We hire out handling equipment to truck axle plants, where many different crews use it hard. We need a free-standing, column-mounted manipulator with which one person can lift, turn over and place axle housings by hand guidance, about 150 units a year.

1. Carry a 160 kg housing by its upright tube, 100 to 130 mm in diameter. The tube is clear for 150 mm at the balance point, widens to a neck above, and may be oily.
2. Grip at any height from 300 to 1,500 mm, 2.2 m out from the column's centre, and reach in to 1,050 mm. Clear hall height is 5 m.
3. The arm goes round the column without end. The tool turns at least 450° about its own upright axis and tilts at least 10°.
4. Lift the full load at 15 m/min or more. Turn it end for end within 35 s.
5. When let go, the arm stays put, even with the machine 1° out of level. If air or power fails, or someone presses stop, nothing drops. The grip can't be released under load.
6. No floor fixings. At full reach with the rated load, the righting moment is at least 1.3 times the tipping moment. A snagged load can't pull the machine over.
7. Footprint up to 1,750 mm square, mass up to 2,200 kg. It travels on forks 150 x 50 mm, set at 780 mm centres.
8. Sites give air at 6.5 bar and single-phase 230 V. Draw no more than 100 W. Protection IP54.
9. Parts that wear out within a year are changed on site with hand tools.
10. Purchase price up to €42,000. The maker is a steel fabricator with a machine shop. Tooling for this product may cost €15,000 in all, and two fitters assemble each unit.

# The design

**What the load does to the machine**

The masses below are estimates from the sizes. The worst cases are:
- Arm stretched, tool facing out: the tube is 2,894 mm from the column's centre, and arm and load put about 10.6 kNm on the column.
- Forearm square to the beam: forearm, tool and load twist the beam with about 3.2 kNm.

**Standing without bolts**

1. *Ballast is one flame-cut plate.* It is 1,500 mm square and 60 mm thick, so 1.5² × 0.06 × 7,850 = 1,060 kg. The levellers stand 720 mm from the centre lines. Base, column and head give about 1,090 kg·m about the tipping edge, against 727 kg·m from arm and load: a ratio of 1.5. A 40 mm plate would give 1.15 and fail. A cast base needs a pattern; plate is cheap weight.

2. *The column is 220 mm square tube with an 8 mm wall.* The bending stress is about 25 MPa. Stiffness matters more, because a leaning column makes a free arm drift. Its top turns by about 0.13°.

**Lifting on 100 W**

3. *Air lifts.* Arm and load weigh about 430 kg at the elbow. An electric lift at 0.25 m/s would need 430 × 9.81 × 0.25 = 1.05 kW, ten times the allowance.

4. *A parallelogram plus an elbow.* A hoist on a jib can't hold a load that sits beside its rope. A single long arm can't come in to 1,050 mm. A 1,400 mm beam with a levelling rod 200 mm above it keeps the elbow housing upright, and a 960 mm forearm folds under it.

5. *One 200 mm cylinder under the beam.* Its anchor lies 38 mm ahead of the beam's pivot and 370 mm below it, so the lifting force at the elbow stays between 4.7 and 5.0 kN over the whole stroke. The full load needs 4.2 kN.

6. *A relief valve at 5.8 bar.* The most that the jaws can pull is 160 + (4,960 − 4,210) / 9.81 = 236 kg. The base tips at about 325 kg, so a snagged lift stalls first.

7. *Closed box sections.* The 100 × 120 × 5 mm beam sees 3.2 kNm / (2 × 95 × 115 × 5) = 29 MPa in twist; an open channel would wind up. The 100 mm square forearm sees about 50 MPa where its upper root plate ends.

**Joints that a hand moves and air holds**

8. *Slew, elbow and swivel have no motors.* Three servo axes would strain both price and power. Four equal air calipers hold these joints: two at the slew, one at each of the others. A 63 mm piston gives 2.0 kN, or about 1.9 kN after its return spring. At friction 0.4 that makes 660 Nm at the slew and about 185 Nm at elbow and swivel. One degree out of level asks 184 and 56 Nm of slew and elbow. The calipers float, so one piston can't bend the 3 mm disc.

9. *Bearings.* A four-point slewing ring carries the head. Its worst M12 screw sees 4 × 10.6 / (8 × 0.19) = 28 kN. Elbow and swivel each have the same cartridge: two taper roller bearings, 70 mm apart, in a 7075 aluminium housing. At the elbow each carries 46 kN at most.

10. *Turning limits.* A rotary union with a slip ring lets the arm slew without end. Hoses loop past the swivel, so that needs a stop beyond one turn. A loose slotted ring between two pins allows 550°.

**Holding and turning an oily tube**

11. *The jaws grip by friction.* A 100 mm cylinder floats between them, so each gets its whole 4.9 kN; guide friction leaves about 3.9 kN. Rubber-faced pads form a 100° vee: 2 × 3.9 / cos 40° × 0.3 = 3.1 kN of hold, against a weight of 1.57 kN. Rack and pinion centre the jaws. Guide bushes 185 mm apart keep them from cocking. Two horns steady the housing's neck if it is wide enough; they end about 120 mm behind the tube's centre.

12. *A worm drive turns the clamp.* The jaws lie 147 mm off the roll axis, so the load asks 160 × 9.81 × 0.147 = 231 Nm, and the clamp brings it to about 275. The motor gives 43 × 10 × 0.75 = 322 Nm. A 1:10 worm can run back, so the motor has a spring brake.

13. *The roll shaft is 42CrMo4.* The payload bends its 35 mm bearing seat with 117 MPa, reversed at each half turn. The bearing leaves room for only a 1 mm fillet, so that zone is induction hardened.

14. *A 63 mm air cylinder tilts the post by 12°.* The load pulls with 336 Nm; the cylinder pushes with 555 Nm.

**Command and failure**

15. *A sliding sleeve commands the lift.* It moves 3 mm each way, and a cone turns that into a gap for an inductive sensor. Springs give a firm neutral, and a photocell sees the hand.

16. *Failure.* The lift cylinder's blocking valve shuts tight without current, and check valves trap the air that closes the jaws. The brake valve opens without current, and a 0.8 l tank feeds the calipers. The load cell must read empty, and the lift valve's pressure sensor agree, before the jaws get opening air.

17. *Lines.* Mains and air rise inside the column. Along the arm, most lines run in 28 mm conduits with loops at the joints, split at a junction box on the forearm.

**Making 150 a year without dies**

- Arm and column: mainly S355 tube and laser-cut plate, welded. The seats of the pivot pins and of the elbow's cartridge are bored after welding, since weld heat would pull finished bores out of line.
- Slewing ring seats: faced after welding, down to a spigot.
- Spindles and pins: turned 42CrMo4; the pins are ground.
- Clamp box: milled aluminium walls screwed between two plates, so it opens for service.
- Electrical boxes: folded sheet, 2 mm inside radius; the corners are welded shut and ground flush before painting.
- Bought: slewing ring, bearings, cylinders, valves, gearbox, motor, load cell and sensors.

**Assembly by two fitters**

1. Bolt the column to the base; fit disc, slewing ring and slip ring.
2. Lower the head on and tighten its screws from above, through the post. Add tank and slew brakes.
3. Pin beam and levelling rod to the head, then fit the lift cylinder.
4. Hang the elbow housing with its cartridge, then the forearm; fit the elbow brake and hang the swivel.
5. Bolt on the shaft and the swivel brake, then load cell, neck, tilt head and post.
6. Add tool boxes, handle, roll drive and the bench-built clamp.
7. Mount the enclosure, lay the lines, calibrate and proof-load.

Service: two M8 screws free a caliper's lower lining. The upper one comes out with the piston once the caliper is off its mount; the piston's screw is reached through a plug. Four M6 screws free a jaw's pads.

**Check against the brief**

1. Payload: to be tested. Lift and grip suffice. If the beam took all the twist, each of its pivot bearings would carry 3.2 / 0.113 = 28 kN, about its static rating, and at the head half the cylinder's thrust of about 16 kN comes on top. How much twist the levelling rod takes has to be worked out, and larger bearings fitted if that is too little; then proof-load with the forearm square to the beam. Tubes of 100 to 130 mm: not met once the facings wear; the largest enters with only 1.2 mm a side, and on the smallest each jaw has only 0.5 mm of travel left to squeeze the rubber. Facings worn by 0.4 mm use that up and the tube can slip, so the grip cylinder needs more stroke both ways; wear and tube tolerance set how much, and the clamp may grow wider. The 130 mm jaws fit the clear length.
2. Heights and reach: met. The tool's axis reaches at least 2,444 mm at every height asked, and comes in to 935 mm. The raised arm stands about 4.35 m high. With the clamp down, the controller must stop the lift before the tool meets the floor. At 1,500 mm the sleeve's middle is then 1.93 m up, which is awkward and stays open: a lower handle for high grips must be added.
3. Turning: met at the joints; endless, 550° and 12°. Whether the conduit's loop at the swivel follows the whole swing is to be tested.
4. Lift speed: to be tested; it needs about 760 l/min of free air. Half turn: to be tested; the roll drive's full 72 W would give 30 s, and its limit under 8 makes that up to 30 × 72 / 63 = 34 s. The balance point may lie only about 30 mm farther from the roll axis than the jaws' middle.
5. Staying put: met by calculation at slew, elbow and swivel; to be tested at the lift, which has no brake and floats on its air. Failure: not met, and still to be tested. The blocking valve has no bleed, since the arm would sink through one when air or power fails or stop is pressed. The load then stays up until both are back, so the lift also needs a hand valve that lowers only while held. The blocking valve sits between the head's cheeks, 2.8 m up; a place within reach and the line to it have to be worked out. The brakes let go as the tank leaks down; simple calipers don't justify that. Springs as strong as the air is now must apply them, and air release them, in larger calipers, still to be worked out, that the brake valve vents without current. The jaws' trapped air leaks too while the load waits aloft, so the grip needs a spring or rod lock that holds without air; its design is open. Grip release under load: to be tested. A false zero of the load cell alone would drop the housing, so the jaws get opening air only if the lift valve's pressure sensor also shows the load gone, with the blocking valve open and the arm at rest.
6. Stability: met, 1.5 by the mass estimate. Snagging: met, 236 against 325 kg.
7. Footprint: met, 1,550 mm over the leveller pads. Mass: met by the sum of the parts, about 1,840 kg; to be weighed. Forks: met, openings 188 × 88 mm.
8. Air: pressure met, since the full load needs 5.8 × 4.2 / 4.7 = 5.2 of the 6.5 bar; whether the sites give the 760 l/min under 4 must be asked of the buyer. Power: to be measured. With the roll drive at its full 72 W, the 24 V side would take up to about 95 W, and a supply that passes 88% would draw 95 / 0.88 = 108 W. The drive is therefore limited to 63 W, which leaves (95 − 9) / 0.88 = 98 W. Loss in the leads may use up the last 2 W; the valves' coils must then draw less, as the half turn can spare only about 1 W. IP54: to be tested. The folded boxes would gape by about 3 mm at the corners, so these are welded shut; the valve box lid squeezes a 3 mm foam gasket to 2 mm. The tool valves' exhaust would lift that lid off its foam, so a hose takes it out through a silencer in the box's lower wall.
9. Wear parts: met for grip; to be shown for the spring-applied brakes, whose springs must stay captive while linings are changed. Linings and facings are glued on, so pistons, caliper jaws and pads are changed complete with them.
10. Price: not costed. Hand-moved joints, plate ballast and repeated calipers and cartridges serve it. Tooling: not costed; no piece needs a die or mould of its own. Quotes must settle both before release. Two fitters: to be shown on the first unit; with a base plate of 1,060 kg they need a crane.

**Housings that can slip, get stuck or swing**

The model below doesn't have the longer grip stroke named under 1, nor the hand valve, the spring-applied brakes and the grip's spring or lock named under 5. All four hold up its release. The lower handle named under 2 is missing too.

design.py (build123d, millimetres) builds the pieces and their assembly, and ends with product, the parts list, where each made piece names the folder of its shop programs. Its other words: bodies: what moves as one, the first standing still; joins: how the copies of a body hold; joints: a tree, each at 0 in the pose drawn; stops: copies that meet at the end of a range; loops: pins that close a linkage; couples: gears, screws, belts and cables; followers: pushed along until they touch; springs: their two ends; cables: drawn only; order: each copy with the way it comes from, and how far; show: about six seconds of the product at work; pushed: stays until it is moved on; carries: the load of its use; yearly: how many are made in a year; spec: the ratings, loads, sizes and flows of such a product; drives: what moves each axis; tools: tool points with their payload; unit: two parts of one bought reducer or screw. Part 1 of 6:

FILE: design.py
"""Air-balanced column manipulator, 160 kg, with a turn-over clamp for axle housings."""

import math
from collections import namedtuple
from contextlib import contextmanager
from functools import cache

from build123d import *


SLEW, ELBOW, SWIVEL = -79, 69, -15
STROKE, LIFT_UP = 1716, 44
ELBOW_SWING, ELBOW_BIAS = 150, 7  # to the left it folds to 157: the tool's axis comes within 935 of the column's, and the raised beam clears the forearm
SWIVEL_SWING, TILT_UP, ROLL_OVER = 275, 12, 180
JAW_OPEN, JAW_SHUT = 33, 7
PAYLOAD, AIR_BAR, RELIEF_BAR = 160, 6.5, 5.8  # the relief valve keeps the pull at the jaws under 240 kg; the base tips at 325

# ---- Base; at full reach its moment is one and a half times that of the arm and the rated load
BASE_W, BASE_T, BASE_TOP = 1500, 60, 170
FORK_W, FORK_H, FORK_WALL, FORK_X = 200, 100, 6, 390
LEVELLERS = [(x, y) for x in (-720, 720) for y in (-720, 720)]

# ---- Column
COLUMN_W, COLUMN_WALL, COLUMN_TOP = 220, 8, 2445
FOOT_W, FLANGE_T, FOOT_PITCH = 640, 20, 275
FOOT_BOLTS = [(x, y) for x in (-FOOT_PITCH, 0, FOOT_PITCH) for y in (-FOOT_PITCH, 0, FOOT_PITCH) if x or y]
COLUMN_FOOT = BASE_TOP + FLANGE_T
GUSSET_W, GUSSET_H, GUSSET_TOE, GUSSET_T, GUSSET_OFF = 200, 450, 110, 10, 75
SWITCH_Z, SWITCH_PITCH, EARTH_DROP, AIR_Z = 1150, 110, 130, 850  # supply side of the column
SWITCH_GLAND_L, REGULATOR_HOLES = 18, [(62, -25), (62, 25)]

# ---- Slew bearing and brake discs
RING_D, RING_RACE, RING_BORE, RING_H, RING_STEP = 340, 270, 160, 40, 6
SEAT_PLATE_T, COLUMN_SPIGOT, HEAD_SPIGOT, SPIGOT_PLAY = 25, 5, 3, 0.1  # both seats are faced after welding, down to a spigot that centres the ring
SLEW_DISC_D, DISC_D, DISC_T = 470, 280, 3
COLUMN_SEAT, UNION_Z = COLUMN_TOP + SEAT_PLATE_T - COLUMN_SPIGOT, COLUMN_TOP + SEAT_PLATE_T
SLEW_Z = COLUMN_SEAT + DISC_T
UNION_D, UNION_FLANGE_D, UNION_SHAFT, DRIVER_T, HAND_HOLE = 70, 108, 40, 6, 196

# ---- Head
HEAD_FOOT, HEAD_FLANGE_T, HEAD_POST_TOP, POST_LID_T = SLEW_Z + RING_STEP + RING_H, SEAT_PLATE_T - HEAD_SPIGOT, 2730, 6
CHEEK_T, HEAD_CHEEK_FOOT, HEAD_BACK_TOP, HEAD_TOP = 15, 2640, 3250, 3375
PIVOT_X, PIVOT_Z, LINK_GAP = 120, 3110, 200
CYLINDER_AHEAD, CYLINDER_DROP = 38, 370  # gives nearly the same lifting force over the whole stroke
HEAD_PINS = [(PIVOT_X, PIVOT_Z), (PIVOT_X, PIVOT_Z + LINK_GAP), (PIVOT_X + CYLINDER_AHEAD, PIVOT_Z - CYLINDER_DROP)]
HEAD_HOSE, HEAD_LINES_X, HEAD_LINES_Z = (-50, 3060), (-25, 25), 2600
SLEW_BRAKE_R, SLEW_BRAKES_AT, MOUNT_T = 178, (160, 200), 12
HEAD_BACK_T, TANK_Z, TANK_FEET = 8, 2990, [(0, -110), (0, 110)]

# ---- Parallelogram
LINK_L, LINK_W, BEAM_H, BEAM_WALL, ROD_H, ROD_WALL = 1400, 100, 120, 5, 60, 3
LIFT_DOWN = -round(math.degrees(math.asin(STROKE / LINK_L - math.sin(math.radians(LIFT_UP)))), 1)
EYE_R, EYE_L, EYE_T = 60, 190, 10
BOSS_D, BOSS_L, PIN_D = 90, 140, 35
BALL_D, BALL_W, BALL_SEAT = 72, 27, 71.97  # bearing 3207 in an N7 seat
CIRCLIP_D, CIRCLIP_T, CIRCLIP_GROOVE = 75, 2.5, 2.65  # DIN 472
SPACER_D, SPACER_BORE, SIDE_PLAY, WASHER_D, WASHER_T = 44, 36, 0.2, 64, 10
SPACER_LEAD, SPACER_COLLAR_D, SPACER_COLLAR_L = 1, 71, 16
BEAM_CLIPS, SENSOR_X, SENSOR_PITCH = (430, 680), 260, 56

# ---- Lift cylinder and its runner; the cylinder's cushions end the stroke both ways
LIFT_BORE, LIFT_EYE_W, ROD_EYE_W = 200, 90, 43  # sized from the load
RUNNER_X, RUNNER_DROP, RUNNER_L, RUNNER_T, LUG_T = 1070, 180, 210, 15, 12
RUNNER_SCREWS = [(x, y) for x in (-76, 76) for y in (-24, 24)]
RUNNER_SET = 12  # the runner is set over this length and then clamped; it does not roll along its track
TRACK_L, TRACK_W, TRACK_T, TRACK_STOP_T, TRACK_STOP_H = 300, 80, 20, 25, 36

# ---- Elbow housing, measured from the elbow axis
ELBOW_OFFSET, ELBOW_GAP, ELBOW_T, ELBOW_FRONT, ELBOW_Z = 220, 180, 10, 82, 3000
ELBOW_PINS = [(-ELBOW_OFFSET, PIVOT_Z + rise) for rise in (0, LINK_GAP)]
ELBOW_REAR, ELBOW_BRAKE_Y, GREASE_CUP_X = -208, -30, 42
DECK_T, DECK_RECESS, CARTRIDGE_PLAY = 15, 3, 0.1  # floor and deck are bored in line after welding
STOP_POST_D, BUFFER_D, BUFFER_L = 30, 50, 64
TOOLING_HOLES = [(-55, 72), (55, -72)]  # the weldment is clamped by them for boring

# ---- Bearing cartridge of elbow and swivel, measured from the top of the brake disc
HOUSING_D, HOUSING_FOOT, HOUSING_TOP, HOUSING_FLAT = 135, 20, 155, 66
SPINDLE_D, SPINDLE_BORE, SPINDLE_TOP, SPINDLE_FLANGE, SEAL_D, PILOT_D = 60, 25, 143, 16, 72, 50
TAPER_D, TAPER_W, TAPER_SEAT, TAPER_LOW, TAPER_HIGH = 95, 23, 94.96, 32, 102  # bearing 32012 in an N7 seat
HUB_T, LOCK_NUT_H, STOP_RING_T, STOP_RING_PLAY, DRIVE_PIN_R, FIXED_PIN_R, STOP_PIN_D, STOP_PIN_L = 25, 17, 5, 1, 21, 37, 8, 30

# ---- Dowels, m6: pressed into one piece by half their length, and a slip fit in the other
DOWEL_PRESS, DOWEL_SLIP = -0.03, 0.05  # of the reamers
DOWEL_D, DOWEL_L, SMALL_DOWEL_D, SMALL_DOWEL_L = 8, 20, 6, 16
DIAMOND_D, DIAMOND_LAND, DIAMOND_ANGLE, DIAMOND_NECK_D, DIAMOND_NECK_L = 7.98, 1.5, 60, 7, 1  # with its round partner a diamond pin takes up 0.2 each way in the distance of their holes
DOWEL_SEAT, DOWEL_HOLE, STOP_PIN_SEAT = DOWEL_D + DOWEL_PRESS, DOWEL_D + DOWEL_SLIP, STOP_PIN_D + DOWEL_PRESS

# ---- Floating brake caliper, measured from the back of its carrier and the top of the disc
CALIPER_W, CALIPER_BACK, CALIPER_GAP, CALIPER_H, HEEL_L, HEEL_H, CALIPER_JAW_T = 72, 1, 2, 60, 25, 41, 12
CALIPER_MID, CALIPER_FRONT = CALIPER_BACK + CALIPER_W / 2, CALIPER_BACK + CALIPER_W
CARRIER_L, CARRIER_FOOT, CARRIER_TOP, CALIPER_SCREWS = 48, 64, 110, (74, 96)  # the 4 under the carrier take up the fixed lining's wear
FLOAT_D, FLOAT_HEAD_T, FLOAT_SLEEVES = 20, 4, [(27, -22), (27, 22)]
BRAKE_BORE, BRAKE_BORE_TOP, BRAKE_LEAD, LINING_D, LINING_T, LINING_GAP = 63, 26, 1, 34, 4, 0.7
RETURN_D, RETURN_WIRE, RETURN_L, RETURN_FREE, RETURN_FOOT, RETURN_ROOM, PLUG_M, PLUG_L, PLUG_THREAD = 10.5, 1.6, 15, 17.5, 31, 12.5, 14, 8, 11
CALIPER_PORT, HEEL_FOOT = (57, -16, CALIPER_H), -(DISC_T + LINING_GAP + LINING_T)
HEEL_SCREWS = [(CALIPER_FRONT + 13, y) for y in (-20, 20)]
SWIVEL_BRAKE_AT, SHOE_T = -135, 15

# ---- Forearm
FOREARM_L, FOREARM_W, FOREARM_WALL, FOREARM_START = 960, 100, 4, 66
ROOT_R, ROOT_L, ROOT_TOP_T, ROOT_BOTTOM_T, WRAP_T, ROOT_LAND = 75, 380, 12, 6, 5, 5
ROOT_TOP_L = 260  # shorter than the root, so that the raised beam passes over its end
FOREARM_TOP = ELBOW_Z - DISC_T - HUB_T - ROOT_TOP_T
FOREARM_Z = FOREARM_TOP - FOREARM_W / 2
TIP_W, TIP_WALL, TIP_H, TIP_FLOOR_T, TIP_FOOT, NECK_D, NECK_FLANGE_T = 110, 6, 110, 15, 2840, 90, 12
TIP_SCREWS, TIP_PILOT, TIP_PILOT_L = [(x, y) for x in (-22, 22) for y in (-22, 22)], 25, 5
SWIVEL_Z = 2633
JUNCTION_X, JUNCTION_L, JUNCTION_SCREWS, FOREARM_CLIP = 730, 110, [(-42, -28), (42, 28)], 510

# ---- Shaft, load cell and neck
SHAFT_W, SHAFT_WALL, TOOL_FLANGE_W, PLATE_T = 80, 4, 150, 12
SHAFT_FOOT, NECK_TOP, SHELF_Z = 2152, 1988, 1618
TOOL_BOLTS, TOOL_DOWEL_X = [(x, y) for x in (-60, 60) for y in (-60, 60)], 60
CELL_L, CELL_W, CELL_H, CELL_CHEEK_H, CELL_RIBS, RIB_T = 100, 64, 100, 108, (-42, 0, 42), 6
CELL_Z = (SHAFT_FOOT + NECK_TOP) / 2
CELL_SCREWS, CELL_DOWELS = [(x, z) for x in (-21, 21) for z in (-30, 30)], [(-21, 0), (21, 0)]
NECK_FOOT_W, NECK_SCREWS = 130, [(x, y) for x in (-53, 53) for y in (-53, 53)]
FOOT_DOWELS, NECK_PAD_H, NECK_PAD_T = [(-53, 0), (53, 0)], 45, 10
SHAFT_CLIP_Z, NECK_CLIP_Z, NECK_HOLE_Z = 2310, 1800, 1675

# ---- Tilt head; x points from the operator to the load
GUARD_GAP, GUARD_T, SHEET_T, SHEET_R = 134, 8, 2, 2
GUARD_FRONT, GUARD_SHOULDER, GUARD_TOP, GUARD_REAR, GUARD_FOOT = -78, 1856, 1908, -346, 1585
GUARD_BACK = [(GUARD_FRONT, GUARD_SHOULDER), (-117, GUARD_TOP), (-222, GUARD_TOP), (GUARD_REAR, 1681), (GUARD_REAR, GUARD_FOOT)]
GUARD_MARKS, GUARD_SPOTS = [(-148, 1824), (-141, 1766), (-134, 1708), (-120, 1596), (-115, 1549)], [(-130, 1672), (-105, 1660)]
COVER_TOP_X, COVER_REAR_Z, COVER_SLOPE_SCREWS = -190, 1620, (30, 228)
TILT_PIVOT, TILT_ANCHOR, TILT_PIN_D = (-20, 1542), (-157, 1877), 16
TILT_CRANK, TILT_BORE, TILT_EYE_W = (-295, 1605), 63, 40
ROCKER_GAP, ROCKER_T, ROCKER_FOOT, ROCKER_TOP, ROCKER_REAR, ROCKER_WEB_H = 80, 20, 1498, 1576, -335, 76
ROCKER_CHIN, ROCKER_NOSE = (5, ROCKER_FOOT), (82, 1570)
TILT_BUSH_D, TILT_BUSH_LIP, TILT_SPACER_D = 22, 6.8, 24

# ---- Post and roll drive
POST_X, POST_WALL, POST_FLANGE_W, ROLL_Z = -205, 4, 130, 840
POST_SCREWS = [(x, y) for x in (-48, 0, 48) for y in (-55, 55)]
BLOCK_FRONT, BLOCK_L, BLOCK_H, BLOCK_LEAD, BLOCK_RELIEF = -120, 185, 116, 0.8, 78
POST_FOOT, POST_TOP = ROLL_Z + BLOCK_H / 2 + PLATE_T, ROCKER_FOOT - PLATE_T
GEARBOX_SCREWS = [(y, z) for y in (-47, 47) for z in (-48, 48)]
GEARBOX_FLANGE, GEARBOX_L, GEARBOX_MID, GEARBOX_HUB, WORM_Y, MOTOR_FOOT, MOTOR_L = 10, 100, 55, 96, -70, 110, 225  # sized from the rated load in the jaws
MOTOR_SCREWS, DRIVE_BOX_X, DRIVE_BOX_FOOT, DRIVE_BOX_TOP = [(x, y) for x in (-39, 39) for y in (-39, 39)], -66, 45, 135
ROLL_SHAFT_D, KEY_L, KEY_W, KEY_H, ROLL_FLANGE_D, ROLL_PILOT, ROLL_SPIGOT = 30, 80, 8, 7, 110, 40, 10
ROLL_SEAT_FILLET, ROLL_FLANGE_FILLET = 1, 2  # the first is the largest that bearing 3207 clears
WORM_RATIO = 10
ROLL_PIN_D, ROLL_PIN_L, ROLL_PIN_R, END_SWITCH_L = 16, 32, 80, 32
STOP_PLATE_SCREWS, END_SWITCHES = [(-52, -44), (-52, 44)], [(-67, -77), (-67, 77)]

# ---- Clamp, measured from the middle of its box; the walls are milled to one height and screwed between two plates
TURN_PLATE_X, TURN_PLATE_T, TURN_PLATE_W, CLAMP_DROP = -105, 20, 140, 147
CLAMP_REAR, CLAMP_FRONT, CLAMP_GAP, CLAMP_H, CLAMP_BACK_T = TURN_PLATE_X + TURN_PLATE_T, 119, 316, 140, 15
CLAMP_SCREWS = [(y, z) for y in (-42, 42) for z in (-51, -17, 17, 51)]
WALL_SCREW_X, BACK_SCREW_Y, SIDE_SCREW_Z, END_DOWEL_X = range(-68, CLAMP_FRONT, 45), range(-130, 131, 65), (-35, 35), 90
LEFT_SEAM, RIGHT_SEAM, HORN_Y, HORN_T, HORN_SCREW_X = -15, 58, 75, 20, (-36, -2)
GUIDE_X, GUIDE_Z, GUIDE_D, GUIDE_SEAT, GUIDE_BUSH_D, GUIDE_BUSH_L = 95, 45, 25, 8, 28, 15
GUIDE_TUBE_D, GUIDE_TUBE_L, GUIDE_TUBE_BORE = 36, 200, 26
CARRIAGE_X, CARRIAGE_Y, CARRIAGE_L, CARRIAGE_H, GRIP_LUG_T, JAW_LAND_Y, JAW_LAND_H = 64, 34, 75, 136, 15, 53, 60
LUG_SCREWS, RACK_SCREWS, RACK_SCREW_Z, RACK_LAND = (77, 104), (-100, -75), 30, 44
GRIP_X, GRIP_BORE, GRIP_ROD, GRIP_W, GRIP_PITCH, GRIP_L, GRIP_CAP = -11, 100, 20, 116, 89, 147, 14  # compact cylinder, ISO 21287
MODULE, PINION_TEETH, RACK_W, RACK_H, RACK_TO, BACKLASH = 2, 20, 16, 20, 50, 0.15
BRIDGE_W, BRIDGE_T, PINION_STUB, RACK_RELIEF, RACK_MARGIN = 50, 12, 16, 1, 2
JAW_H, JAW_T, JAW_FACE, JAW_FOOT_IN, JAW_FOOT_OUT = 130, 15, 76, 50, 132
JAW_SCREWS = [(y, z) for y in (-101, -62) for z in (-18, 18)]
AXLE_D, VEE = 110, 100  # the jaws take tubes of 100 to 130
PAD_GAP, PAD_W, PAD_LEAD, PAD_SCREW_X, PAD_SCREW_Z, FACING_T = 8, 50, 10, 40, (-40, 40), 3
FRONT_SCREW_Y, LAMP_BOX, LAMP_BOX_X, LAMP_LEAD = (-150, -50, 50, 150), (110, 90, 32), 55, (55, 22)

# ---- Handle frame, measured from its lower rail
HANDLE_X, HANDLE_Z, HANDLE_LEAN, HANDLE_H = -585, 858, 11, 562
TUBE_D, TUBE_WALL, TUBE_FIT, FRAME_R, FRAME_LEFT, FRAME_RIGHT = 25, 3, 25.2, 50, 230, -277
BAR_Y, SENSE_Y, TEE_W, TEE_SEAT, TEE_TOP, TEE_FLANK, TEE_R, TEE_PIN_D, TEE_PIN_Z = 112, -255, 40, 16, 40, 22, 3, 8, 28
STRAP_Z, STRAP_H, STRAP_T, STRAP_EAR, ARM_H, ARM_T, ARM_FOOT_T = 1202, 70, 3, 72, 46, 15, 8
STRAP_SCREWS = [(y, z) for y in (-61, 61) for z in (-20, 20)]
SLEEVE_D, SLEEVE_WALL, SLEEVE_L, SLEEVE_PLAY, GRIP_BAR_WALL = 40, 3, 390, 3, 5
BALL_BUSH_D, BALL_BUSH_L, BALL_BUSH_SINK, BAR_CLIP_T, BAR_GROOVE_D, BAR_GROOVE_W = 35, 40, 6, 1.2, 23.9, 1.3  # KH 2540 and DIN 471
SPRING_D, SPRING_WIRE, SPRING_L, SPRING_FREE, SEAT_T = 31.5, 2, 19, 25, 2  # each presses its seat on a circlip with twice the sleeve's weight
CONE_D, CONE_L, CONE_ANGLE, SENSE_GAP = 52, 16, 15, 2.2
COLLAR_T, COLLAR_REACH, SENSE_HEAD_D, SENSE_HEAD_H = 25, 40, 66, 54
BUTTON_BOX, BUTTONS, BUTTON_Z, BUTTON_BOX_OFF = (150, 80, 52), (-42, 0, 42), 28, 5
BOX_PAD, BOX_PAD_T, BUTTON_LID_SCREWS = (60, 40), 6, [(-58, -26), (58, -26)]
BOX_PAD_SCREWS = [(x, y) for x in (-21, 21) for y in (-13, 13)]
SPINE_BOXES, BAR_BOX = (290, 118), 260

# ---- Boxes: length, width and depth of the tray
LID_GASKET_T, LID_GASKET_W, LID_GAP, PANE = 3, 8, 2, (44, 88)  # the lid's pillars leave the foam a third squeezed
ENCLOSURE, ENCLOSURE_AT, DOOR_DEPTH, GASKET_T = (300, 300, 145), (50, -255, 2845), 30, 4
BRACKET_X, BRACKET_W, BRACKET_H, BRACKET_T = -5, 150, 250, 6
BRACKET_SCREWS = [(x, z) for x in (-105, -5) for z in (-85, 85)]
DOOR_SCREWS, DOOR_SCREW_Z = (-100, 100), 132
PANEL_W, PANEL_T, PANEL_GAP = 270, 4, 10
CONTROL_BOARD, CONTROL_BOARD_AT, BOARD_T, STANDOFF_H, BOARD_EDGE = (110, 130), (65, 50), 1.6, 12, 5
CONTROL_PLUGS = {"supply": (-25, -57), "trunk": (-47, 10), "brake valve": (-32, 57), "angle sensor": (-5, 57), "lift valve": (30, 57)}
SUPPLY_AT, RELAY_AT, TERMINALS_AT = (-55, 30), (-55, -70), (65, -80)
LIFT_VALVE_X, BRAKE_VALVE_X, ROOF_Z, ROOF_CONDUIT = 95, 5, 55, (-100, 75)
FLOOR_VENTS = [(-120, 95), (120, 95)]
FLOOR_GLANDS, ROOF_GLANDS, ROOF_GLAND_Z, LID_PLAY = [(60, 48)], (-50, -18, 14, 55, 95), 104, 0.2
DISPLAY_BOX, DISPLAY_Z, DISPLAY_SCREWS, TOOL_BOARD = (142, 120, 67), 1401, (-58, 58), (96, 80)
TOOL_PLUGS = {"trunk": (-40, -10), "handle": (-41, 19), "valves": (-31, 19), "reset": (-22, 12), "upper": (-24, 34), "lower": (0, 34), "left": (24, 34), "load cell": (41, 17), "display": (41, -12)}
CELL_LEAD = (56, 17)  # where the load cell's lead comes out of the post
DISPLAY_LID_SCREWS = [(x, y) for x in (-57, 57) for y in (-47, 47)]
RESET_AT, SIDE_GUARD, SIDE_GUARD_AT, SIDE_GUARD_SCREWS = (-22, 14), (116, 56), (-10, 30), [(41, 10), (41, 50)]
LCD_X, LCD_HOLES = 22, [(x, y) for x in (-15.5, 15.5) for y in (-37.5, 37.5)]
VALVE_BOX, VALVE_BOX_Z, STUB_T, STUB_WALL, STUB_L, STUB_SCREWS = (164, 156, 86), 1408, 30, 4, 130, (-52, 52)
VALVE_LID_SCREWS, VALVE_LID_SCREW_Z, VALVE_SIDE_GLAND = (-60, 60), 22, (-37, 20)
VALVES_X, VALVE_FEET_Y, STRIP_X, STRIP_SIZE = 14, (-50, 50), VALVE_SIDE_GLAND[0], (88, 20, 26)
CONDUIT_D, CLIP_RISE = 28, 24

X, Y, Z, OVER = Vector(1, 0, 0), Vector(0, 1, 0), Vector(0, 0, 1), Rot(180, 0, 0)
PITCH = {3: 0.5, 4: 0.7, 5: 0.8, 6: 1, 8: 1.25, 10: 1.5, 12: 1.75, 16: 2, 20: 2.5}
CLEAR = {3: 3.4, 4: 4.5, 5: 5.5, 6: 6.6, 8: 9, 10: 11, 12: 13.5, 16: 17.5, 20: 22}
CLINCH_HOLE, STANDOFF_HOLE, GLAND_HOLE, FITTING_HOLE, BUTTON_HOLE, LINE_HOLE, LEAD_HOLE, BUNDLE_HOLE = 5.4, 4.2, 16.2, 32.4, 22.3, 24, 12, 36
ABOVE, BELOW = (Align.CENTER, Align.CENTER, Align.MIN), (Align.CENTER, Align.CENTER, Align.MAX)

S235, S355, DC01, C45 = "mild steel S235", "structural steel S355", "steel DC01", "steel C45"
CRMO, ALU, ALU_SHEET, INOX = "alloy steel 42CrMo4", "aluminium 6061-T6", "aluminium 5052-H32", "stainless steel 304"
ALU_HARD, INOX_HARD = "aluminium 7075-T6", "stainless steel 420"
GREEN, YELLOW, GREY, DARK = "#3f9b3f paint", "#efd83c paint", "#c4c2b2 paint", "#45484a paint"
ZINC, BRIGHT, STEEL, BLACK = "zinc steel", "aluminium", "steel", "black plastic"


# ======================================================================== drawing aids

def polar(radius, *angles):
    return [(radius * math.cos(math.radians(a)), radius * math.sin(math.radians(a))) for a in angles]


RING_BOLTS = polar(152.5, *(22.5 + 45 * k for k in range(8)))
RING_SCREWS = polar(95, *(22.5 + 45 * k for k in range(8)))  # inside the head post, where they can be retightened
UNION_SCREWS, DRIVER_SCREWS = polar(46, 0, 120, 240), polar(68, 90, 270)
POST_COVER_SCREWS = polar(119, 45, 135, 225, 315)
HUB_SCREWS = polar(56, *(a + 90 * k for k in range(4) for a in (-20, 20)))
HOUSING_SCREWS = polar(57.5, *range(30, 360, 60))
NECK_FLANGE_SCREWS = polar(57.5, *range(SWIVEL_BRAKE_AT + 30, SWIVEL_BRAKE_AT + 360, 60))
ROLL_SCREWS = polar(40, *range(0, 360, 60))


def face_at(x, y, z, out=Z, along=None):
    """A place whose z axis points out of the work: the mouth of a hole, the seat of a screw, the underside of a plate."""
    return Location(Plane(origin=(x, y, z), x_dir=along, z_dir=out))


def side_at(y, x=0, z=0):
    """For a plate that is drawn in x and z; its thickness runs from y towards -y."""
    return face_at(x, y, z, -Y, X)


def across_at(x, y=0, z=0):
    """For a plate that is drawn in y and z; its thickness runs from x towards +x."""
    return face_at(x, y, z, X, Y)


def on_top(points, z):
    return [Pos(x, y, z) for x, y in points]


def beneath(points, z):
    return [face_at(x, y, z, -Z) for x, y in points]


class Outline(BaseSketchObject):
    """A polygon. A corner is (x, y), or (x, y, size): rounded to that radius, or chamfered if it is negative."""

    def __init__(self, *corners, mode=Mode.ADD):
        points, edges, ends = [Vector(c[0], c[1]) for c in corners], [], []
        for k, (corner, point) in enumerate(zip(corners, points)):
            size = corner[2] if len(corner) > 2 else 0
            back, on = (points[k - 1] - point).normalized(), (points[(k + 1) % len(points)] - point).normalized()
            half = math.radians(back.get_angle(on)) / 2
            cut = size / math.tan(half) if size > 0 else -size
            ends.append((point + back * cut, point + on * cut))
            if size > 0:
                edges.append(Edge.make_three_point_arc(ends[k][0], point + (back + on).normalized() * size * (1 / math.sin(half) - 1), ends[k][1]))
            elif size < 0:
                edges.append(Edge.make_line(*ends[k]))
        edges += [Edge.make_line(ends[k - 1][1], ends[k][0]) for k in range(len(ends)) if (ends[k - 1][1] - ends[k][0]).length > 1e-6]
        super().__init__(Face(Wire.combine(edges)[0]), mode=mode)


def folded(path, thickness, radius):
    """The corners of a folded strip that lies to the right of the path."""
    points = [Vector(p) for p in path]
    ways = [(b - a).normalized() for a, b in zip(points, points[1:])]
    near, far = [], []
    for point, before, after in zip(points, ways[:1] + ways, ways + ways[-1:]):
        turn = before.cross(after).Z
        inner, outer = (radius, radius + thickness) if abs(turn) > 1e-9 else (0, 0)
        shifted = point + (before + after).cross(Z) * (thickness / (1 + before.dot(after)))
        near.append((point.X, point.Y, inner if turn > 0 else outer))
        far.append((shifted.X, shifted.Y, outer if turn > 0 else inner))
    return near + far[::-1]


def taper_angle(radius, length, half_width):
    """The lean of a line from a circle round the origin to the point (length, half_width)."""
    return math.degrees(math.asin(radius / math.hypot(length, half_width)) - math.atan2(half_width, length))


class Teardrop(BaseSketchObject):
    """A round end at the origin whose flanks run to a square end."""

    def __init__(self, radius, length, half_width, mode=Mode.ADD):
        (x, y), = polar(radius, 90 - taper_angle(radius, length, half_width))
        flanks = Wire.make_polygon([(x, -y), (length, -half_width), (length, half_width), (x, y)], close=False)
        super().__init__(Face(Wire([Edge.make_three_point_arc((x, y), (-radius, 0), (x, -y)), *flanks.edges()])), mode=mode)


def circles(d, points):
    with Locations(*points):
        Circle(d / 2, mode=Mode.SUBTRACT)


def holes(d, depth, mouths):
    with Locations(*mouths):
        Cylinder(d / 2, depth, align=BELOW, mode=Mode.SUBTRACT)


def drilled(d, depth, mouths):
    """Blind holes that end in the drill's point."""
    holes(d, depth, mouths)
    with Locations(*[mouth * Pos(0, 0, -depth) for mouth in mouths]):
        Cone(0, d / 2, d / 2 * math.tan(math.radians(31)), align=BELOW, mode=Mode.SUBTRACT)


def dowel_holes(d, length, mouths):
    """Blind holes, reamed for half of a dowel."""
    drilled(d, length / 2 + 2, mouths)


def tapped(m, depth, mouths):
    """Blind threads, with three pitches of core hole under them."""
    holes(m, depth, mouths)
    drilled(math.ceil(10 * (m - PITCH[m]) - 1e-6) / 10, depth + 3 * PITCH[m], mouths)


def sunk(m, depth, mouths):
    """Holes for ISO 10642 countersunk screws."""
    holes(CLEAR[m], depth, mouths)
    with Locations(*mouths):
        Cone(0, 1.12 * m, 1.12 * m, align=BELOW, mode=Mode.SUBTRACT)


def lead_in(d, size, mouths):
    with Locations(*mouths):
        Cone(d / 2, d / 2 + size, size, align=BELOW, mode=Mode.SUBTRACT)


def turned(*corners):
    """A solid of revolution about z, from corners (r, z) or (r, z, -chamfer)."""
    with BuildSketch(Plane.XZ) as section:
        Outline(*corners)
    revolve(section.sketch, Axis.Z)


def ring(outer, inner, height, edge=0.0, z=0):
    turned((inner / 2, z, -edge if inner else 0), (outer / 2, z, -edge), (outer / 2, z + height, -edge), (inner / 2, z + height, -edge if inner else 0))


def box_section(width, height, wall, length):
    """Cold-formed hollow section, EN 10219."""
    with BuildSketch() as section:
        RectangleRounded(width, height, 2 * wall)
        RectangleRounded(width - 2 * wall, height - 2 * wall, wall, mode=Mode.SUBTRACT)
    extrude(section.sketch, length)


def tray(length, width, depth):
    """A sheet with four walls folded up; the corners are relieved and meet edge to edge. Those of a box are then welded shut."""
    bend = SHEET_R + SHEET_T
    Box(length - 2 * bend, width - 2 * bend, SHEET_T, align=ABOVE)
    for angle, reach, run in ((0, length, width), (90, width, length), (180, length, width), (270, width, length)):
        with BuildSketch(Plane.XZ.rotated((0, 0, angle))) as fold:
            Outline(*folded([(reach / 2, depth), (reach / 2, 0), (reach / 2 - bend - 1, 0)], SHEET_T, SHEET_R))
        extrude(fold.sketch, run / 2 - bend, both=True)
        with Locations(Rot(0, 0, angle) * Pos((reach - SHEET_T) / 2, 0, bend + 1)):
            Box(SHEET_T, run - 2 * SHEET_T - 0.4, depth - bend - 1, align=ABOVE)


def block(x0, x1, y0, y1, z0, z1, radius=0, mode=Mode.ADD):
    """A box between these planes, with its upright edges rounded."""
    with BuildSketch(Plane.XY.offset(z0)) as plan:
        Outline(*[(x, y, radius) for x, y in ((x0, y0), (x1, y0), (x1, y1), (x0, y1))])
    extrude(plan.sketch, z1 - z0, mode=mode)


def stud(d, length, places):
    with Locations(*places):
        Cylinder(d / 2, length, align=ABOVE)


def hexagon(across, z, height, mode=Mode.ADD):
    with BuildSketch(Plane.XY.offset(z)) as flats:
        RegularPolygon(across / 2, 6, major_radius=False)
    extrude(flats.sketch, height, mode=mode)


def corners(size, edge):
    return [(x * (size[0] / 2 - edge), y * (size[1] / 2 - edge)) for x in (-1, 1) for y in (-1, 1)]


def shifted(points, by):
    return [(x + by[0], y + by[1]) for x, y in points]


PIECES = {}


def made(name, material, finish, **words):
    """Enters a piece that the shop makes in the list of pieces."""
    def enter(function):
        PIECES[name] = {"folder": function.__name__.removeprefix("make_"), "material": material, "finish": finish, **words}
        return cache(function)
    return enter


def bought(name, what, material, finish, grams, threads=(), **words):
    """Enters a bought unit in the list of pieces."""
    def enter(function):
        PIECES[name] = {"bought": what, "material": material, "finish": finish, "grams": grams, "threads": list(threads), **words}
        return cache(function)
    return enter


def threads(d, depth, mouths, male=False, pitch=None):
    return [{"male": male, "d": d, "pitch": pitch or PITCH[d], "from": list(m.position), "to": list((m * Pos(0, 0, -depth)).position)} for m in mouths]


# ======================================================================== base and column

@made("Base plate", S235, GREEN)
def make_base_plate():
    with BuildPart() as p:
        with BuildSketch():
            RectangleRounded(BASE_W, BASE_W, 20)
            circles(20, FOOT_BOLTS + LEVELLERS)  # M20
        extrude(amount=BASE_T)
    return p.part


@made("Fork tube", S235, GREEN)
def make_fork_tube():
    with BuildPart() as p:
        box_section(FORK_W, FORK_H, FORK_WALL, BASE_W)
    return p.part


@made("Column foot", S355, GREEN)
def make_column_foot():
    with BuildPart() as p:
        with BuildSketch():
            RectangleRounded(FOOT_W, FOOT_W, 20)
            circles(CLEAR[20], FOOT_BOLTS)
            circles(60, [(0, 0)])  # drain
        extrude(amount=FLANGE_T)
    return p.part


@made("Column tube", S355, GREEN)
def make_column_tube():
    def back(z):
        return face_at(0, COLUMN_W / 2, z - COLUMN_FOOT, Y)
    with BuildPart() as p:
        box_section(COLUMN_W, COLUMN_W, COLUMN_WALL, COLUMN_TOP - COLUMN_FOOT)
        holes(LINE_HOLE, COLUMN_WALL, [back(SWITCH_Z), back(AIR_Z)])  # mains and air go up inside
        holes(6, COLUMN_WALL, [back(SWITCH_Z + s * SWITCH_PITCH / 2) for s in (-1, 1)])  # M6
        holes(4, COLUMN_WALL, [back(SWITCH_Z - EARTH_DROP)])  # M4 for the earth lug
    return p.part


@made("Gusset", S355, GREEN)
def make_gusset():
    with BuildPart() as p:
        with BuildSketch():
            Outline((0, 0, -12), (GUSSET_W, 0), (GUSSET_W, GUSSET_TOE, 20), (20, GUSSET_H, 10), (0, GUSSET_H))
        extrude(amount=GUSSET_T)
    return p.part


@made("Regulator bracket", S235, GREEN)
def make_regulator_bracket():
    with BuildPart() as p:
        with BuildSketch():
            Outline((0, -45), (100, -45, 8), (100, 45, 8), (0, 45))
            circles(6, REGULATOR_HOLES)  # M6
        extrude(amount=8)
    return p.part


def faced(spigot, height, top):
    """Takes the face of a seat down all round a spigot."""
    with BuildSketch(top) as room:
        Circle(RING_D / 2 + 1)
        Circle(spigot / 2, mode=Mode.SUBTRACT)
    extrude(room.sketch, -height, mode=Mode.SUBTRACT)


def ring_seat(flats=()):
    """The plate for a seat of the slewing ring."""
    with BuildSketch() as plate:
        Circle(RING_D / 2)
        for angle in flats:
            with Locations(Rot(0, 0, angle) * Pos(SLEW_BRAKE_R - MOUNT_T, 0)):
                Rectangle(20, 100, align=(Align.MIN, Align.CENTER), mode=Mode.SUBTRACT)
    extrude(plate.sketch, SEAT_PLATE_T)


def column_flange_blank():
    with BuildPart() as p:
        ring_seat()
        holes(UNION_D + 1, SEAT_PLATE_T, [Pos(0, 0, SEAT_PLATE_T)])
    return p.part


@made("Column flange", S355, GREEN)
def make_column_flange():
    with BuildPart() as p:
        add(column_flange_blank())
        faced(RING_RACE - SPIGOT_PLAY, COLUMN_SPIGOT, Pos(0, 0, SEAT_PLATE_T))
        holes(CLEAR[16], SEAT_PLATE_T, on_top(RING_BOLTS, SEAT_PLATE_T))
        holes(6, SEAT_PLATE_T, on_top(UNION_SCREWS, SEAT_PLATE_T))  # M6
    return p.part


@made("Slew disc", INOX_HARD, "stainless steel")
def make_slew_disc():
    with BuildPart() as p:
        with BuildSketch():
            Circle(SLEW_DISC_D / 2)
            circles(RING_RACE + 0.4, [(0, 0)])
            circles(CLEAR[16], RING_BOLTS)
        extrude(amount=DISC_T)
    return p.part


# ======================================================================== head

def head_flange_blank():
    with BuildPart() as p:
        ring_seat(SLEW_BRAKES_AT)
        holes(UNION_FLANGE_D + 4, SEAT_PLATE_T, [Pos(0, 0, SEAT_PLATE_T)])
    return p.part


@made("Head flange", S355, GREEN)
def make_head_flange():
    with BuildPart() as p:
        add(head_flange_blank())
        faced(RING_BORE - SPIGOT_PLAY, HEAD_SPIGOT, face_at(0, 0, 0, -Z))
        holes(6, SEAT_PLATE_T, on_top(DRIVER_SCREWS, SEAT_PLATE_T))  # M6
        holes(CLEAR[12], SEAT_PLATE_T, on_top(RING_SCREWS, SEAT_PLATE_T))
    return p.part


@made("Head post", S355, GREEN)
def make_head_post():
    foot = HEAD_FOOT + HEAD_FLANGE_T
    with BuildPart() as p:
        box_section(COLUMN_W, COLUMN_W, COLUMN_WALL, HEAD_POST_TOP - foot)
        holes(LINE_HOLE, COLUMN_WALL, [face_at(x, -COLUMN_W / 2, HEAD_LINES_Z - foot, -Y) for x in HEAD_LINES_X])  # mains and air
    return p.part


@made("Post lid", S235, GREEN)
def make_post_lid():
    with BuildPart() as p:
        with BuildSketch():
            Rectangle(COLUMN_W, COLUMN_W)
            Outline(*[(x * HAND_HOLE / 2, y * HAND_HOLE / 2, -48) for x, y in ((-1, -1), (1, -1), (1, 1), (-1, 1))], mode=Mode.SUBTRACT)  # for the slip ring and the ring's screws
            circles(5, POST_COVER_SCREWS)  # M5
        extrude(amount=POST_LID_T)
    return p.part


@made("Post cover", DC01, GREEN)
def make_post_cover():
    with BuildPart() as p:
        with BuildSketch():
            RectangleRounded(HAND_HOLE + 6, HAND_HOLE + 6, 8)
            circles(CLEAR[5], POST_COVER_SCREWS)
        extrude(amount=SHEET_T)
    return p.part


@made("Union driver", S235, ZINC)
def make_union_driver():
    """Takes the slip ring's square round with the head."""
    with BuildPart() as p:
        with BuildSketch():
            SlotOverall(RING_BORE, 60, rotation=90)
            RectangleRounded(UNION_SHAFT + 1, UNION_SHAFT + 1, 4, mode=Mode.SUBTRACT)
            circles(CLEAR[6], DRIVER_SCREWS)
        extrude(amount=DRIVER_T)
    return p.part


@made("Head cheek", S355, GREEN)
def make_head_cheek():
    half, front = COLUMN_W / 2, PIVOT_X + 75
    with BuildPart() as p:
        with BuildSketch():
            with Locations((0, -HEAD_CHEEK_FOOT)):
                Outline((-half, HEAD_CHEEK_FOOT, 8), (half, HEAD_CHEEK_FOOT, 20), (front, HEAD_POST_TOP - 35, 40), (front, HEAD_TOP, 65), (60, HEAD_TOP, 60), (-half, HEAD_BACK_TOP + 15, 20))
                circles(PIN_D, HEAD_PINS)
                circles(BUNDLE_HOLE, [HEAD_HOSE])
        extrude(amount=CHEEK_T)
    return p.part


@made("Head back", S355, GREEN)
def make_head_back():
    with BuildPart() as p:
        with BuildSketch():
            Rectangle(COLUMN_W, HEAD_BACK_TOP - HEAD_POST_TOP - POST_LID_T, align=(Align.CENTER, Align.MIN))
            circles(6, shifted(TANK_FEET, (0, TANK_Z - HEAD_POST_TOP - POST_LID_T)))  # M6
        extrude(amount=HEAD_BACK_T)
    return p.part


@made("Brake mount", S355, GREEN)
def make_brake_mount():
    half = CALIPER_W / 2
    with BuildPart() as p:
        with BuildSketch():
            Outline((-half, HEAD_FOOT - SLEW_Z + 2), (half, HEAD_FOOT - SLEW_Z + 2), (half, CARRIER_TOP + 2, 5), (-half, CARRIER_TOP + 2, 5))
            circles(10, [(0, z) for z in CALIPER_SCREWS])  # M10
        extrude(amount=MOUNT_T)
    return p.part


BRACKET_DEPTH = -ENCLOSURE_AT[1] - COLUMN_W / 2 - CHEEK_T


@made("Enclosure bracket", S235, GREEN)
def make_enclosure_bracket():
    half = BRACKET_H / 2
    with BuildPart() as p:
        with BuildSketch(Plane.YZ):
            Outline(*folded([(half, BRACKET_DEPTH), (half, 0), (-half, 0), (-half, BRACKET_DEPTH)], BRACKET_T, 8))
        extrude(amount=BRACKET_W / 2, both=True)
        holes(6, BRACKET_T, beneath(shifted(BRACKET_SCREWS, (ENCLOSURE_AT[0] - BRACKET_X, 0)), 0))  # M6
    return p.part


# ======================================================================== parallelogram

LINK_START = BOSS_D / 2 + 8


@made("Beam tube", S355, GREEN)
def make_beam_tube():
    with BuildPart() as p:
        box_section(LINK_W, BEAM_H, BEAM_WALL, LINK_L - 2 * LINK_START)
        for m, places in ((4, BEAM_CLIPS), (5, (SENSOR_X - SENSOR_PITCH / 2, SENSOR_X + SENSOR_PITCH / 2))):
            holes(m, BEAM_WALL, [face_at(-LINK_W / 2, 0, x - LINK_START, -X) for x in places])  # M4 and M5
    return p.part


@made("Rod tube", S355, GREEN)
def make_rod_tube():
    with BuildPart() as p:
        box_section(LINK_W, ROD_H, ROD_WALL, LINK_L - 2 * LINK_START)
    return p.part


def link_eye(half_width):
    with BuildPart() as p:
        with BuildSketch():
            Teardrop(EYE_R, EYE_L, half_width)
            circles(BOSS_D + 0.4, [(0, 0)])
        extrude(amount=EYE_T)
    return p.part


@made("Beam eye", S355, GREEN)
def make_beam_eye():
    return link_eye(BEAM_H / 2 - 20)


@made("Rod eye", S355, GREEN)
def make_rod_eye():
    return link_eye(ROD_H / 2 - 14)


def circlip_grooves(mouths):
    """A circlip behind each bearing lets both seats be bored in one pass."""
    holes(CIRCLIP_D, CIRCLIP_GROOVE, [mouth * Pos(0, 0, -BALL_W) for mouth in mouths])


@made("Link boss", S355, GREEN)
def make_link_boss():
    with BuildPart() as p:
        ring(BOSS_D, BALL_SEAT, BOSS_L, 1)
        circlip_grooves([face_at(0, 0, BOSS_L), face_at(0, 0, 0, -Z)])
    return p.part


def pivot_pin(d, length, m):
    """A ground pin with a thread and a lead in each end."""
    with BuildPart() as p:
        ring(d - 0.03, 0, length, round(d / 16))
        tapped(m, 2 * m, [face_at(0, 0, length), face_at(0, 0, 0, -Z)])
    return p.part


HEAD_W, ELBOW_W = COLUMN_W + 2 * CHEEK_T, ELBOW_GAP + 2 * ELBOW_T
RUNNER_GAP = ROD_EYE_W + 1
RUNNER_W = RUNNER_GAP + 2 * LUG_T


@made("Head pin", CRMO, STEEL)
def make_head_pin():
    return pivot_pin(PIN_D, HEAD_W, 12)


@made("Elbow pin", CRMO, STEEL)
def make_elbow_pin():
    return pivot_pin(PIN_D, ELBOW_W, 12)


@made("Runner pin", CRMO, STEEL)
def make_runner_pin():
    return pivot_pin(PIN_D, RUNNER_W, 10)


def end_washer(d, thickness, m):
    with BuildPart() as p:
        turned((CLEAR[m] / 2, 0), (d / 2, 0, -0.5), (d / 2, thickness, -1.5), (1.12 * m, thickness), (CLEAR[m] / 2, thickness - 1.12 * m + CLEAR[m] / 2))
    return p.part


@made("Pin washer", C45, ZINC)
def make_pin_washer():
    return end_washer(WASHER_D, WASHER_T, 12)


@made("Shaft washer", C45, ZINC)
def make_shaft_washer():
    return end_washer(SPACER_D, 8, 10)


def spacer(length, outer=SPACER_D, inner=SPACER_BORE):
    with BuildPart() as p:
        ring(outer, inner, length, 0.5)
    return p.part


HEAD_SPACER_L = (COLUMN_W - BOSS_L) / 2 - SIDE_PLAY
ELBOW_SPACER_L = (ELBOW_GAP - BOSS_L) / 2 - SIDE_PLAY
CYLINDER_SPACER_L = (COLUMN_W - LIFT_EYE_W) / 2 - SIDE_PLAY


@made("Bearing spacer", S355, STEEL)
def make_bearing_spacer():
    """Its collar keeps it in the middle of the bore until the pin comes."""
    length, bore, outer, collar = BOSS_L - 2 * BALL_W, SPACER_BORE / 2, SPACER_D / 2, SPACER_COLLAR_D / 2
    low, high = (length - SPACER_COLLAR_L) / 2, (length + SPACER_COLLAR_L) / 2
    with BuildPart() as p:
        turned((bore, 0, -0.5), (outer, 0, -0.5), (outer, low), (collar, low, -1), (collar, high, -1), (outer, high), (outer, length, -0.5), (bore, length, -0.5))
    return p.part


def cheek_boss(length):
    """Welded inside a cheek, then faced and bored in line with it."""
    with BuildPart() as p:
        turned((PIN_D / 2, 0), (SPACER_D / 2, 0), (SPACER_D / 2, length, -SPACER_LEAD), (PIN_D / 2, length, -SPACER_LEAD))
    return p.part


@made("Head spacer", S355, GREEN)
def make_head_spacer():
    return cheek_boss(HEAD_SPACER_L)


@made("Elbow spacer", S355, GREEN)
def make_elbow_spacer():
    return cheek_boss(ELBOW_SPACER_L)


@made("Cylinder spacer", S355, GREEN)
def make_cylinder_spacer():
    return cheek_boss(CYLINDER_SPACER_L)


TRACK_END = RUNNER_L / 2 + 55


@made("Track", S355, GREEN)
def make_track():
    with BuildPart() as p:
        with BuildSketch():
            with Locations((TRACK_END, 0)):
                Rectangle(TRACK_L, TRACK_W, align=(Align.MAX, Align.CENTER))
            circles(12, RUNNER_SCREWS)  # M12
        extrude(amount=TRACK_T)
    return p.part


@made("Track stop", S355, GREEN)
def make_track_stop():
    with BuildPart() as p:
        with BuildSketch():
            Outline((-30, 0), (-30, -TRACK_STOP_H, 8), (30, -TRACK_STOP_H, 8), (30, 0))
            circles(16, [(0, -16)])  # M16, for the screw that sets the runner and takes its thrust
        extrude(amount=TRACK_STOP_T)
    return p.part


@made("Runner sole", S355, ZINC)
def make_runner_sole():
    with BuildPart() as p:
        with BuildSketch():
            RectangleRounded(RUNNER_L, TRACK_W + 10, 5)
            with Locations(*RUNNER_SCREWS):
                SlotCenterToCenter(RUNNER_SET, 14.5, mode=Mode.SUBTRACT)
        extrude(amount=RUNNER_T)
    return p.part


LUG_H = RUNNER_DROP - BEAM_H / 2 - TRACK_T - RUNNER_T


@made("Runner lug", S355, ZINC)
def make_runner_lug():
    with BuildPart() as p:
        with BuildSketch():
            Teardrop(38, LUG_H, 52)
            circles(PIN_D, [(0, 0)])
        extrude(amount=LUG_T)
    return p.part


# ======================================================================== elbow housing and bearing cartridges

ELBOW_FLOOR = ELBOW_Z + HOUSING_FOOT
ELBOW_DECK = ELBOW_Z + HOUSING_TOP - DECK_RECESS
ROOT_HALF = FOREARM_W / 2 + ROOT_LAND
ROOT_LEAN = taper_angle(ROOT_R, ROOT_L, ROOT_HALF)
ELBOW_STOP = polar((ROOT_R + BUFFER_D / 2) / math.sin(math.radians(180 - ELBOW_SWING + ROOT_LEAN)), 180 + ELBOW_BIAS)


@made("Elbow cheek", S355, GREEN)
def make_elbow_cheek():
    rear, top = -ELBOW_OFFSET - 55, PIVOT_Z + LINK_GAP + 52
    with BuildPart() as p:
        with BuildSketch():
            with Locations((0, -ELBOW_FLOOR)):
                Outline((ELBOW_FRONT, ELBOW_FLOOR), (ELBOW_FRONT, 3205, 10), (-135, top, 15), (rear, top, 50), (rear, PIVOT_Z - 40, 45), (ELBOW_REAR - 8, ELBOW_FLOOR, 20))
                circles(PIN_D, ELBOW_PINS)
        extrude(amount=ELBOW_T)
    return p.part

def elbow_floor_blank(bore):
    half = ELBOW_GAP / 2
    with BuildPart() as p:
        with BuildSketch():
            Outline((ELBOW_REAR, -half), (ELBOW_FRONT, -half), (ELBOW_FRONT, half), (ELBOW_REAR, half))
            circles(bore, [(0, 0)])
            circles(STOP_POST_D + 0.4, ELBOW_STOP)
        extrude(amount=PLATE_T)
    return p.part


@made("Elbow floor", S355, GREEN)
def make_elbow_floor():
    with BuildPart() as p:
        add(elbow_floor_blank(HOUSING_D + CARTRIDGE_PLAY))
        holes(CLEAR[6], PLATE_T, on_top(TOOLING_HOLES, PLATE_T))
        lead_in(HOUSING_D + CARTRIDGE_PLAY, 1, [face_at(0, 0, 0, -Z)])
    return p.part


@made("Stop post", S355, GREEN)
def make_stop_post():
    """Goes through the elbow's floor and carries the buffer."""
    with BuildPart() as p:
        Cylinder(STOP_POST_D / 2, BUFFER_L + PLATE_T + 6, align=ABOVE)
        tapped(10, 20, [face_at(0, 0, 0, -Z)])
    return p.part


@made("Elbow wall", S355, GREEN)
def make_elbow_wall():
    with BuildPart() as p:
        with BuildSketch():
            with Locations((0, HOUSING_FOOT + PLATE_T)):
                Rectangle(ELBOW_GAP, ELBOW_DECK - ELBOW_FLOOR - PLATE_T, align=(Align.CENTER, Align.MIN))
            circles(10, [(ELBOW_BRAKE_Y, z) for z in CALIPER_SCREWS])  # M10
        extrude(amount=ELBOW_T)
    return p.part


def elbow_deck_blank():
    with BuildPart() as p:
        Box(2 * ELBOW_FRONT, ELBOW_GAP, DECK_T, align=ABOVE)
    return p.part


@made("Elbow deck", S355, GREEN)
def make_elbow_deck():
    with BuildPart() as p:
        add(elbow_deck_blank())
        holes(HOUSING_D + CARTRIDGE_PLAY, DECK_RECESS, [face_at(0, 0, 0, -Z)])
        holes(CLEAR[10], DECK_T, on_top(HOUSING_SCREWS, DECK_T))
        holes(CLEAR[6], DECK_T, on_top(TOOLING_HOLES, DECK_T))
        holes(10, DECK_T, [Pos(GREASE_CUP_X, 0, DECK_T)])  # M10 x 1
    return p.part


FLAT_FOOT, FLAT_TOP = CALIPER_SCREWS[0] - 20, CALIPER_SCREWS[1] + 20


@made("Bearing housing", ALU_HARD, BRIGHT)
def make_bearing_housing():
    seat, waist, outer = TAPER_SEAT / 2, TAPER_D / 2 - 5, HOUSING_D / 2
    with BuildPart() as p:
        turned((seat, HOUSING_FOOT, -1), (outer, HOUSING_FOOT, -1), (outer, HOUSING_TOP, -1), (seat, HOUSING_TOP, -1),
               (seat, TAPER_HIGH), (waist, TAPER_HIGH), (waist, TAPER_LOW + TAPER_W), (seat, TAPER_LOW + TAPER_W))
        block(HOUSING_FLAT, outer + 1, -30, 30, FLAT_FOOT, FLAT_TOP, mode=Mode.SUBTRACT)
        tapped(10, 20, on_top(HOUSING_SCREWS, HOUSING_TOP))
        tapped(10, 15, [face_at(HOUSING_FLAT, 0, z, X) for z in CALIPER_SCREWS])
    return p.part


SPINDLE_THREAD, SPINDLE_PILOT = TAPER_HIGH + TAPER_W + 1, DISC_T + 11


@made("Spindle", CRMO, STEEL)
def make_spindle():
    bore, seat, pilot, relief = SPINDLE_BORE / 2, SPINDLE_D / 2, (PILOT_D - 0.05) / 2, SPINDLE_THREAD - 4
    with BuildPart() as p:
        turned((bore, -SPINDLE_PILOT), (pilot, -SPINDLE_PILOT, -1), (pilot, 0), (HOUSING_D / 2, 0, -1), (HOUSING_D / 2, SPINDLE_FLANGE, -1), (SEAL_D / 2, SPINDLE_FLANGE),
               (SEAL_D / 2, TAPER_LOW, -1), (seat, TAPER_LOW), (seat, relief), (seat - 1.5, relief), (seat - 1.5, SPINDLE_THREAD), (seat, SPINDLE_THREAD),
               (seat, SPINDLE_TOP, -1.5), (bore, SPINDLE_TOP))  # M60 x 2 above the relief
        holes(10, SPINDLE_FLANGE, beneath(HUB_SCREWS, 0))  # M10
        drilled(STOP_PIN_SEAT, STOP_PIN_L - 3, [Pos(DRIVE_PIN_R, 0, SPINDLE_TOP)])
    return p.part


@made("Brake disc", INOX_HARD, "stainless steel")
def make_brake_disc():
    with BuildPart() as p:
        with BuildSketch():
            Circle(DISC_D / 2)
            circles(PILOT_D + 0.4, [(0, 0)])
            circles(CLEAR[10], HUB_SCREWS)
        extrude(amount=DISC_T)
    return p.part


@made("Forearm hub", S355, GREEN)
def make_forearm_hub():
    return hub()


@made("Shaft hub", S355, YELLOW)
def make_shaft_hub():
    return hub()


def hub():
    with BuildPart() as p:
        ring(HOUSING_D, PILOT_D, HUB_T, 0.5)
        holes(CLEAR[10], HUB_T, on_top(HUB_SCREWS, HUB_T))
    return p.part


@made("Stop ring", C45, "blackened steel")
def make_stop_ring():
    """Lost motion: the spindle's pin runs in the inner slot, the neck's pin in the outer one, each for half the swing. Both slots end at one solid sector, which passes the stop's force from pin to pin."""
    with BuildPart() as p:
        with BuildSketch():
            Circle(TAPER_D / 2 - 0.2)
            for radius in (DRIVE_PIN_R, FIXED_PIN_R):
                half = SWIVEL_SWING / 2 - math.degrees(0.25 / radius)
                SlotArc(Edge.make_three_point_arc(*polar(radius, -half, 0, half)), STOP_PIN_D + 0.5, mode=Mode.SUBTRACT)
        extrude(amount=STOP_RING_T)
    return p.part


NECK_H, NECK_SPIGOT = TIP_FOOT - SWIVEL_Z - HOUSING_TOP, HOUSING_TOP - SPINDLE_TOP - STOP_RING_T - STOP_RING_PLAY


@made("Swivel neck", ALU_HARD, GREEN)
def make_swivel_neck():
    spigot, pilot = (TAPER_SEAT - 0.05) / 2, (TIP_PILOT - 0.05) / 2
    with BuildPart() as p:
        turned((0, -NECK_SPIGOT), (spigot, -NECK_SPIGOT, -1), (spigot, 0), (HOUSING_D / 2, 0, -0.5), (HOUSING_D / 2, NECK_FLANGE_T, -1), (NECK_D / 2, NECK_FLANGE_T),
               (NECK_D / 2, NECK_H, -1), (pilot, NECK_H), (pilot, NECK_H + TIP_PILOT_L, -1), (0, NECK_H + TIP_PILOT_L))
        holes(CLEAR[10], NECK_FLANGE_T, on_top(NECK_FLANGE_SCREWS, NECK_FLANGE_T))
        tapped(12, 24, on_top(TIP_SCREWS, NECK_H))
        drilled(STOP_PIN_SEAT, STOP_PIN_L - 3, [face_at(FIXED_PIN_R, 0, -NECK_SPIGOT, -Z)])
    return p.part


# ======================================================================== brake caliper

@made("Caliper carrier", ALU, BRIGHT)
def make_caliper_carrier():
    with BuildPart() as p:
        block(0, CARRIER_L, -CALIPER_W / 2, CALIPER_W / 2, CARRIER_FOOT, CARRIER_TOP)
        holes(FLOAT_D, CARRIER_TOP - CARRIER_FOOT, on_top(FLOAT_SLEEVES, CARRIER_TOP))
        lead_in(FLOAT_D, 0.5, on_top(FLOAT_SLEEVES, CARRIER_TOP))
        holes(CLEAR[10], CARRIER_L, [face_at(CARRIER_L, 0, z, X) for z in CALIPER_SCREWS])
    return p.part


@made("Float sleeve", "stainless steel 303", "stainless steel")
def make_float_sleeve():
    """Screwed to the caliper, which hangs by its head and slides with it in the carrier."""
    bore, outer, head, length = CLEAR[10] / 2, (FLOAT_D - 0.08) / 2, FLOAT_D / 2 + 2.5, CARRIER_TOP - CALIPER_H
    with BuildPart() as p:
        turned((bore, 0), (outer, 0, -0.5), (outer, length), (head, length), (head, length + FLOAT_HEAD_T, -0.5), (bore, length + FLOAT_HEAD_T))
    return p.part
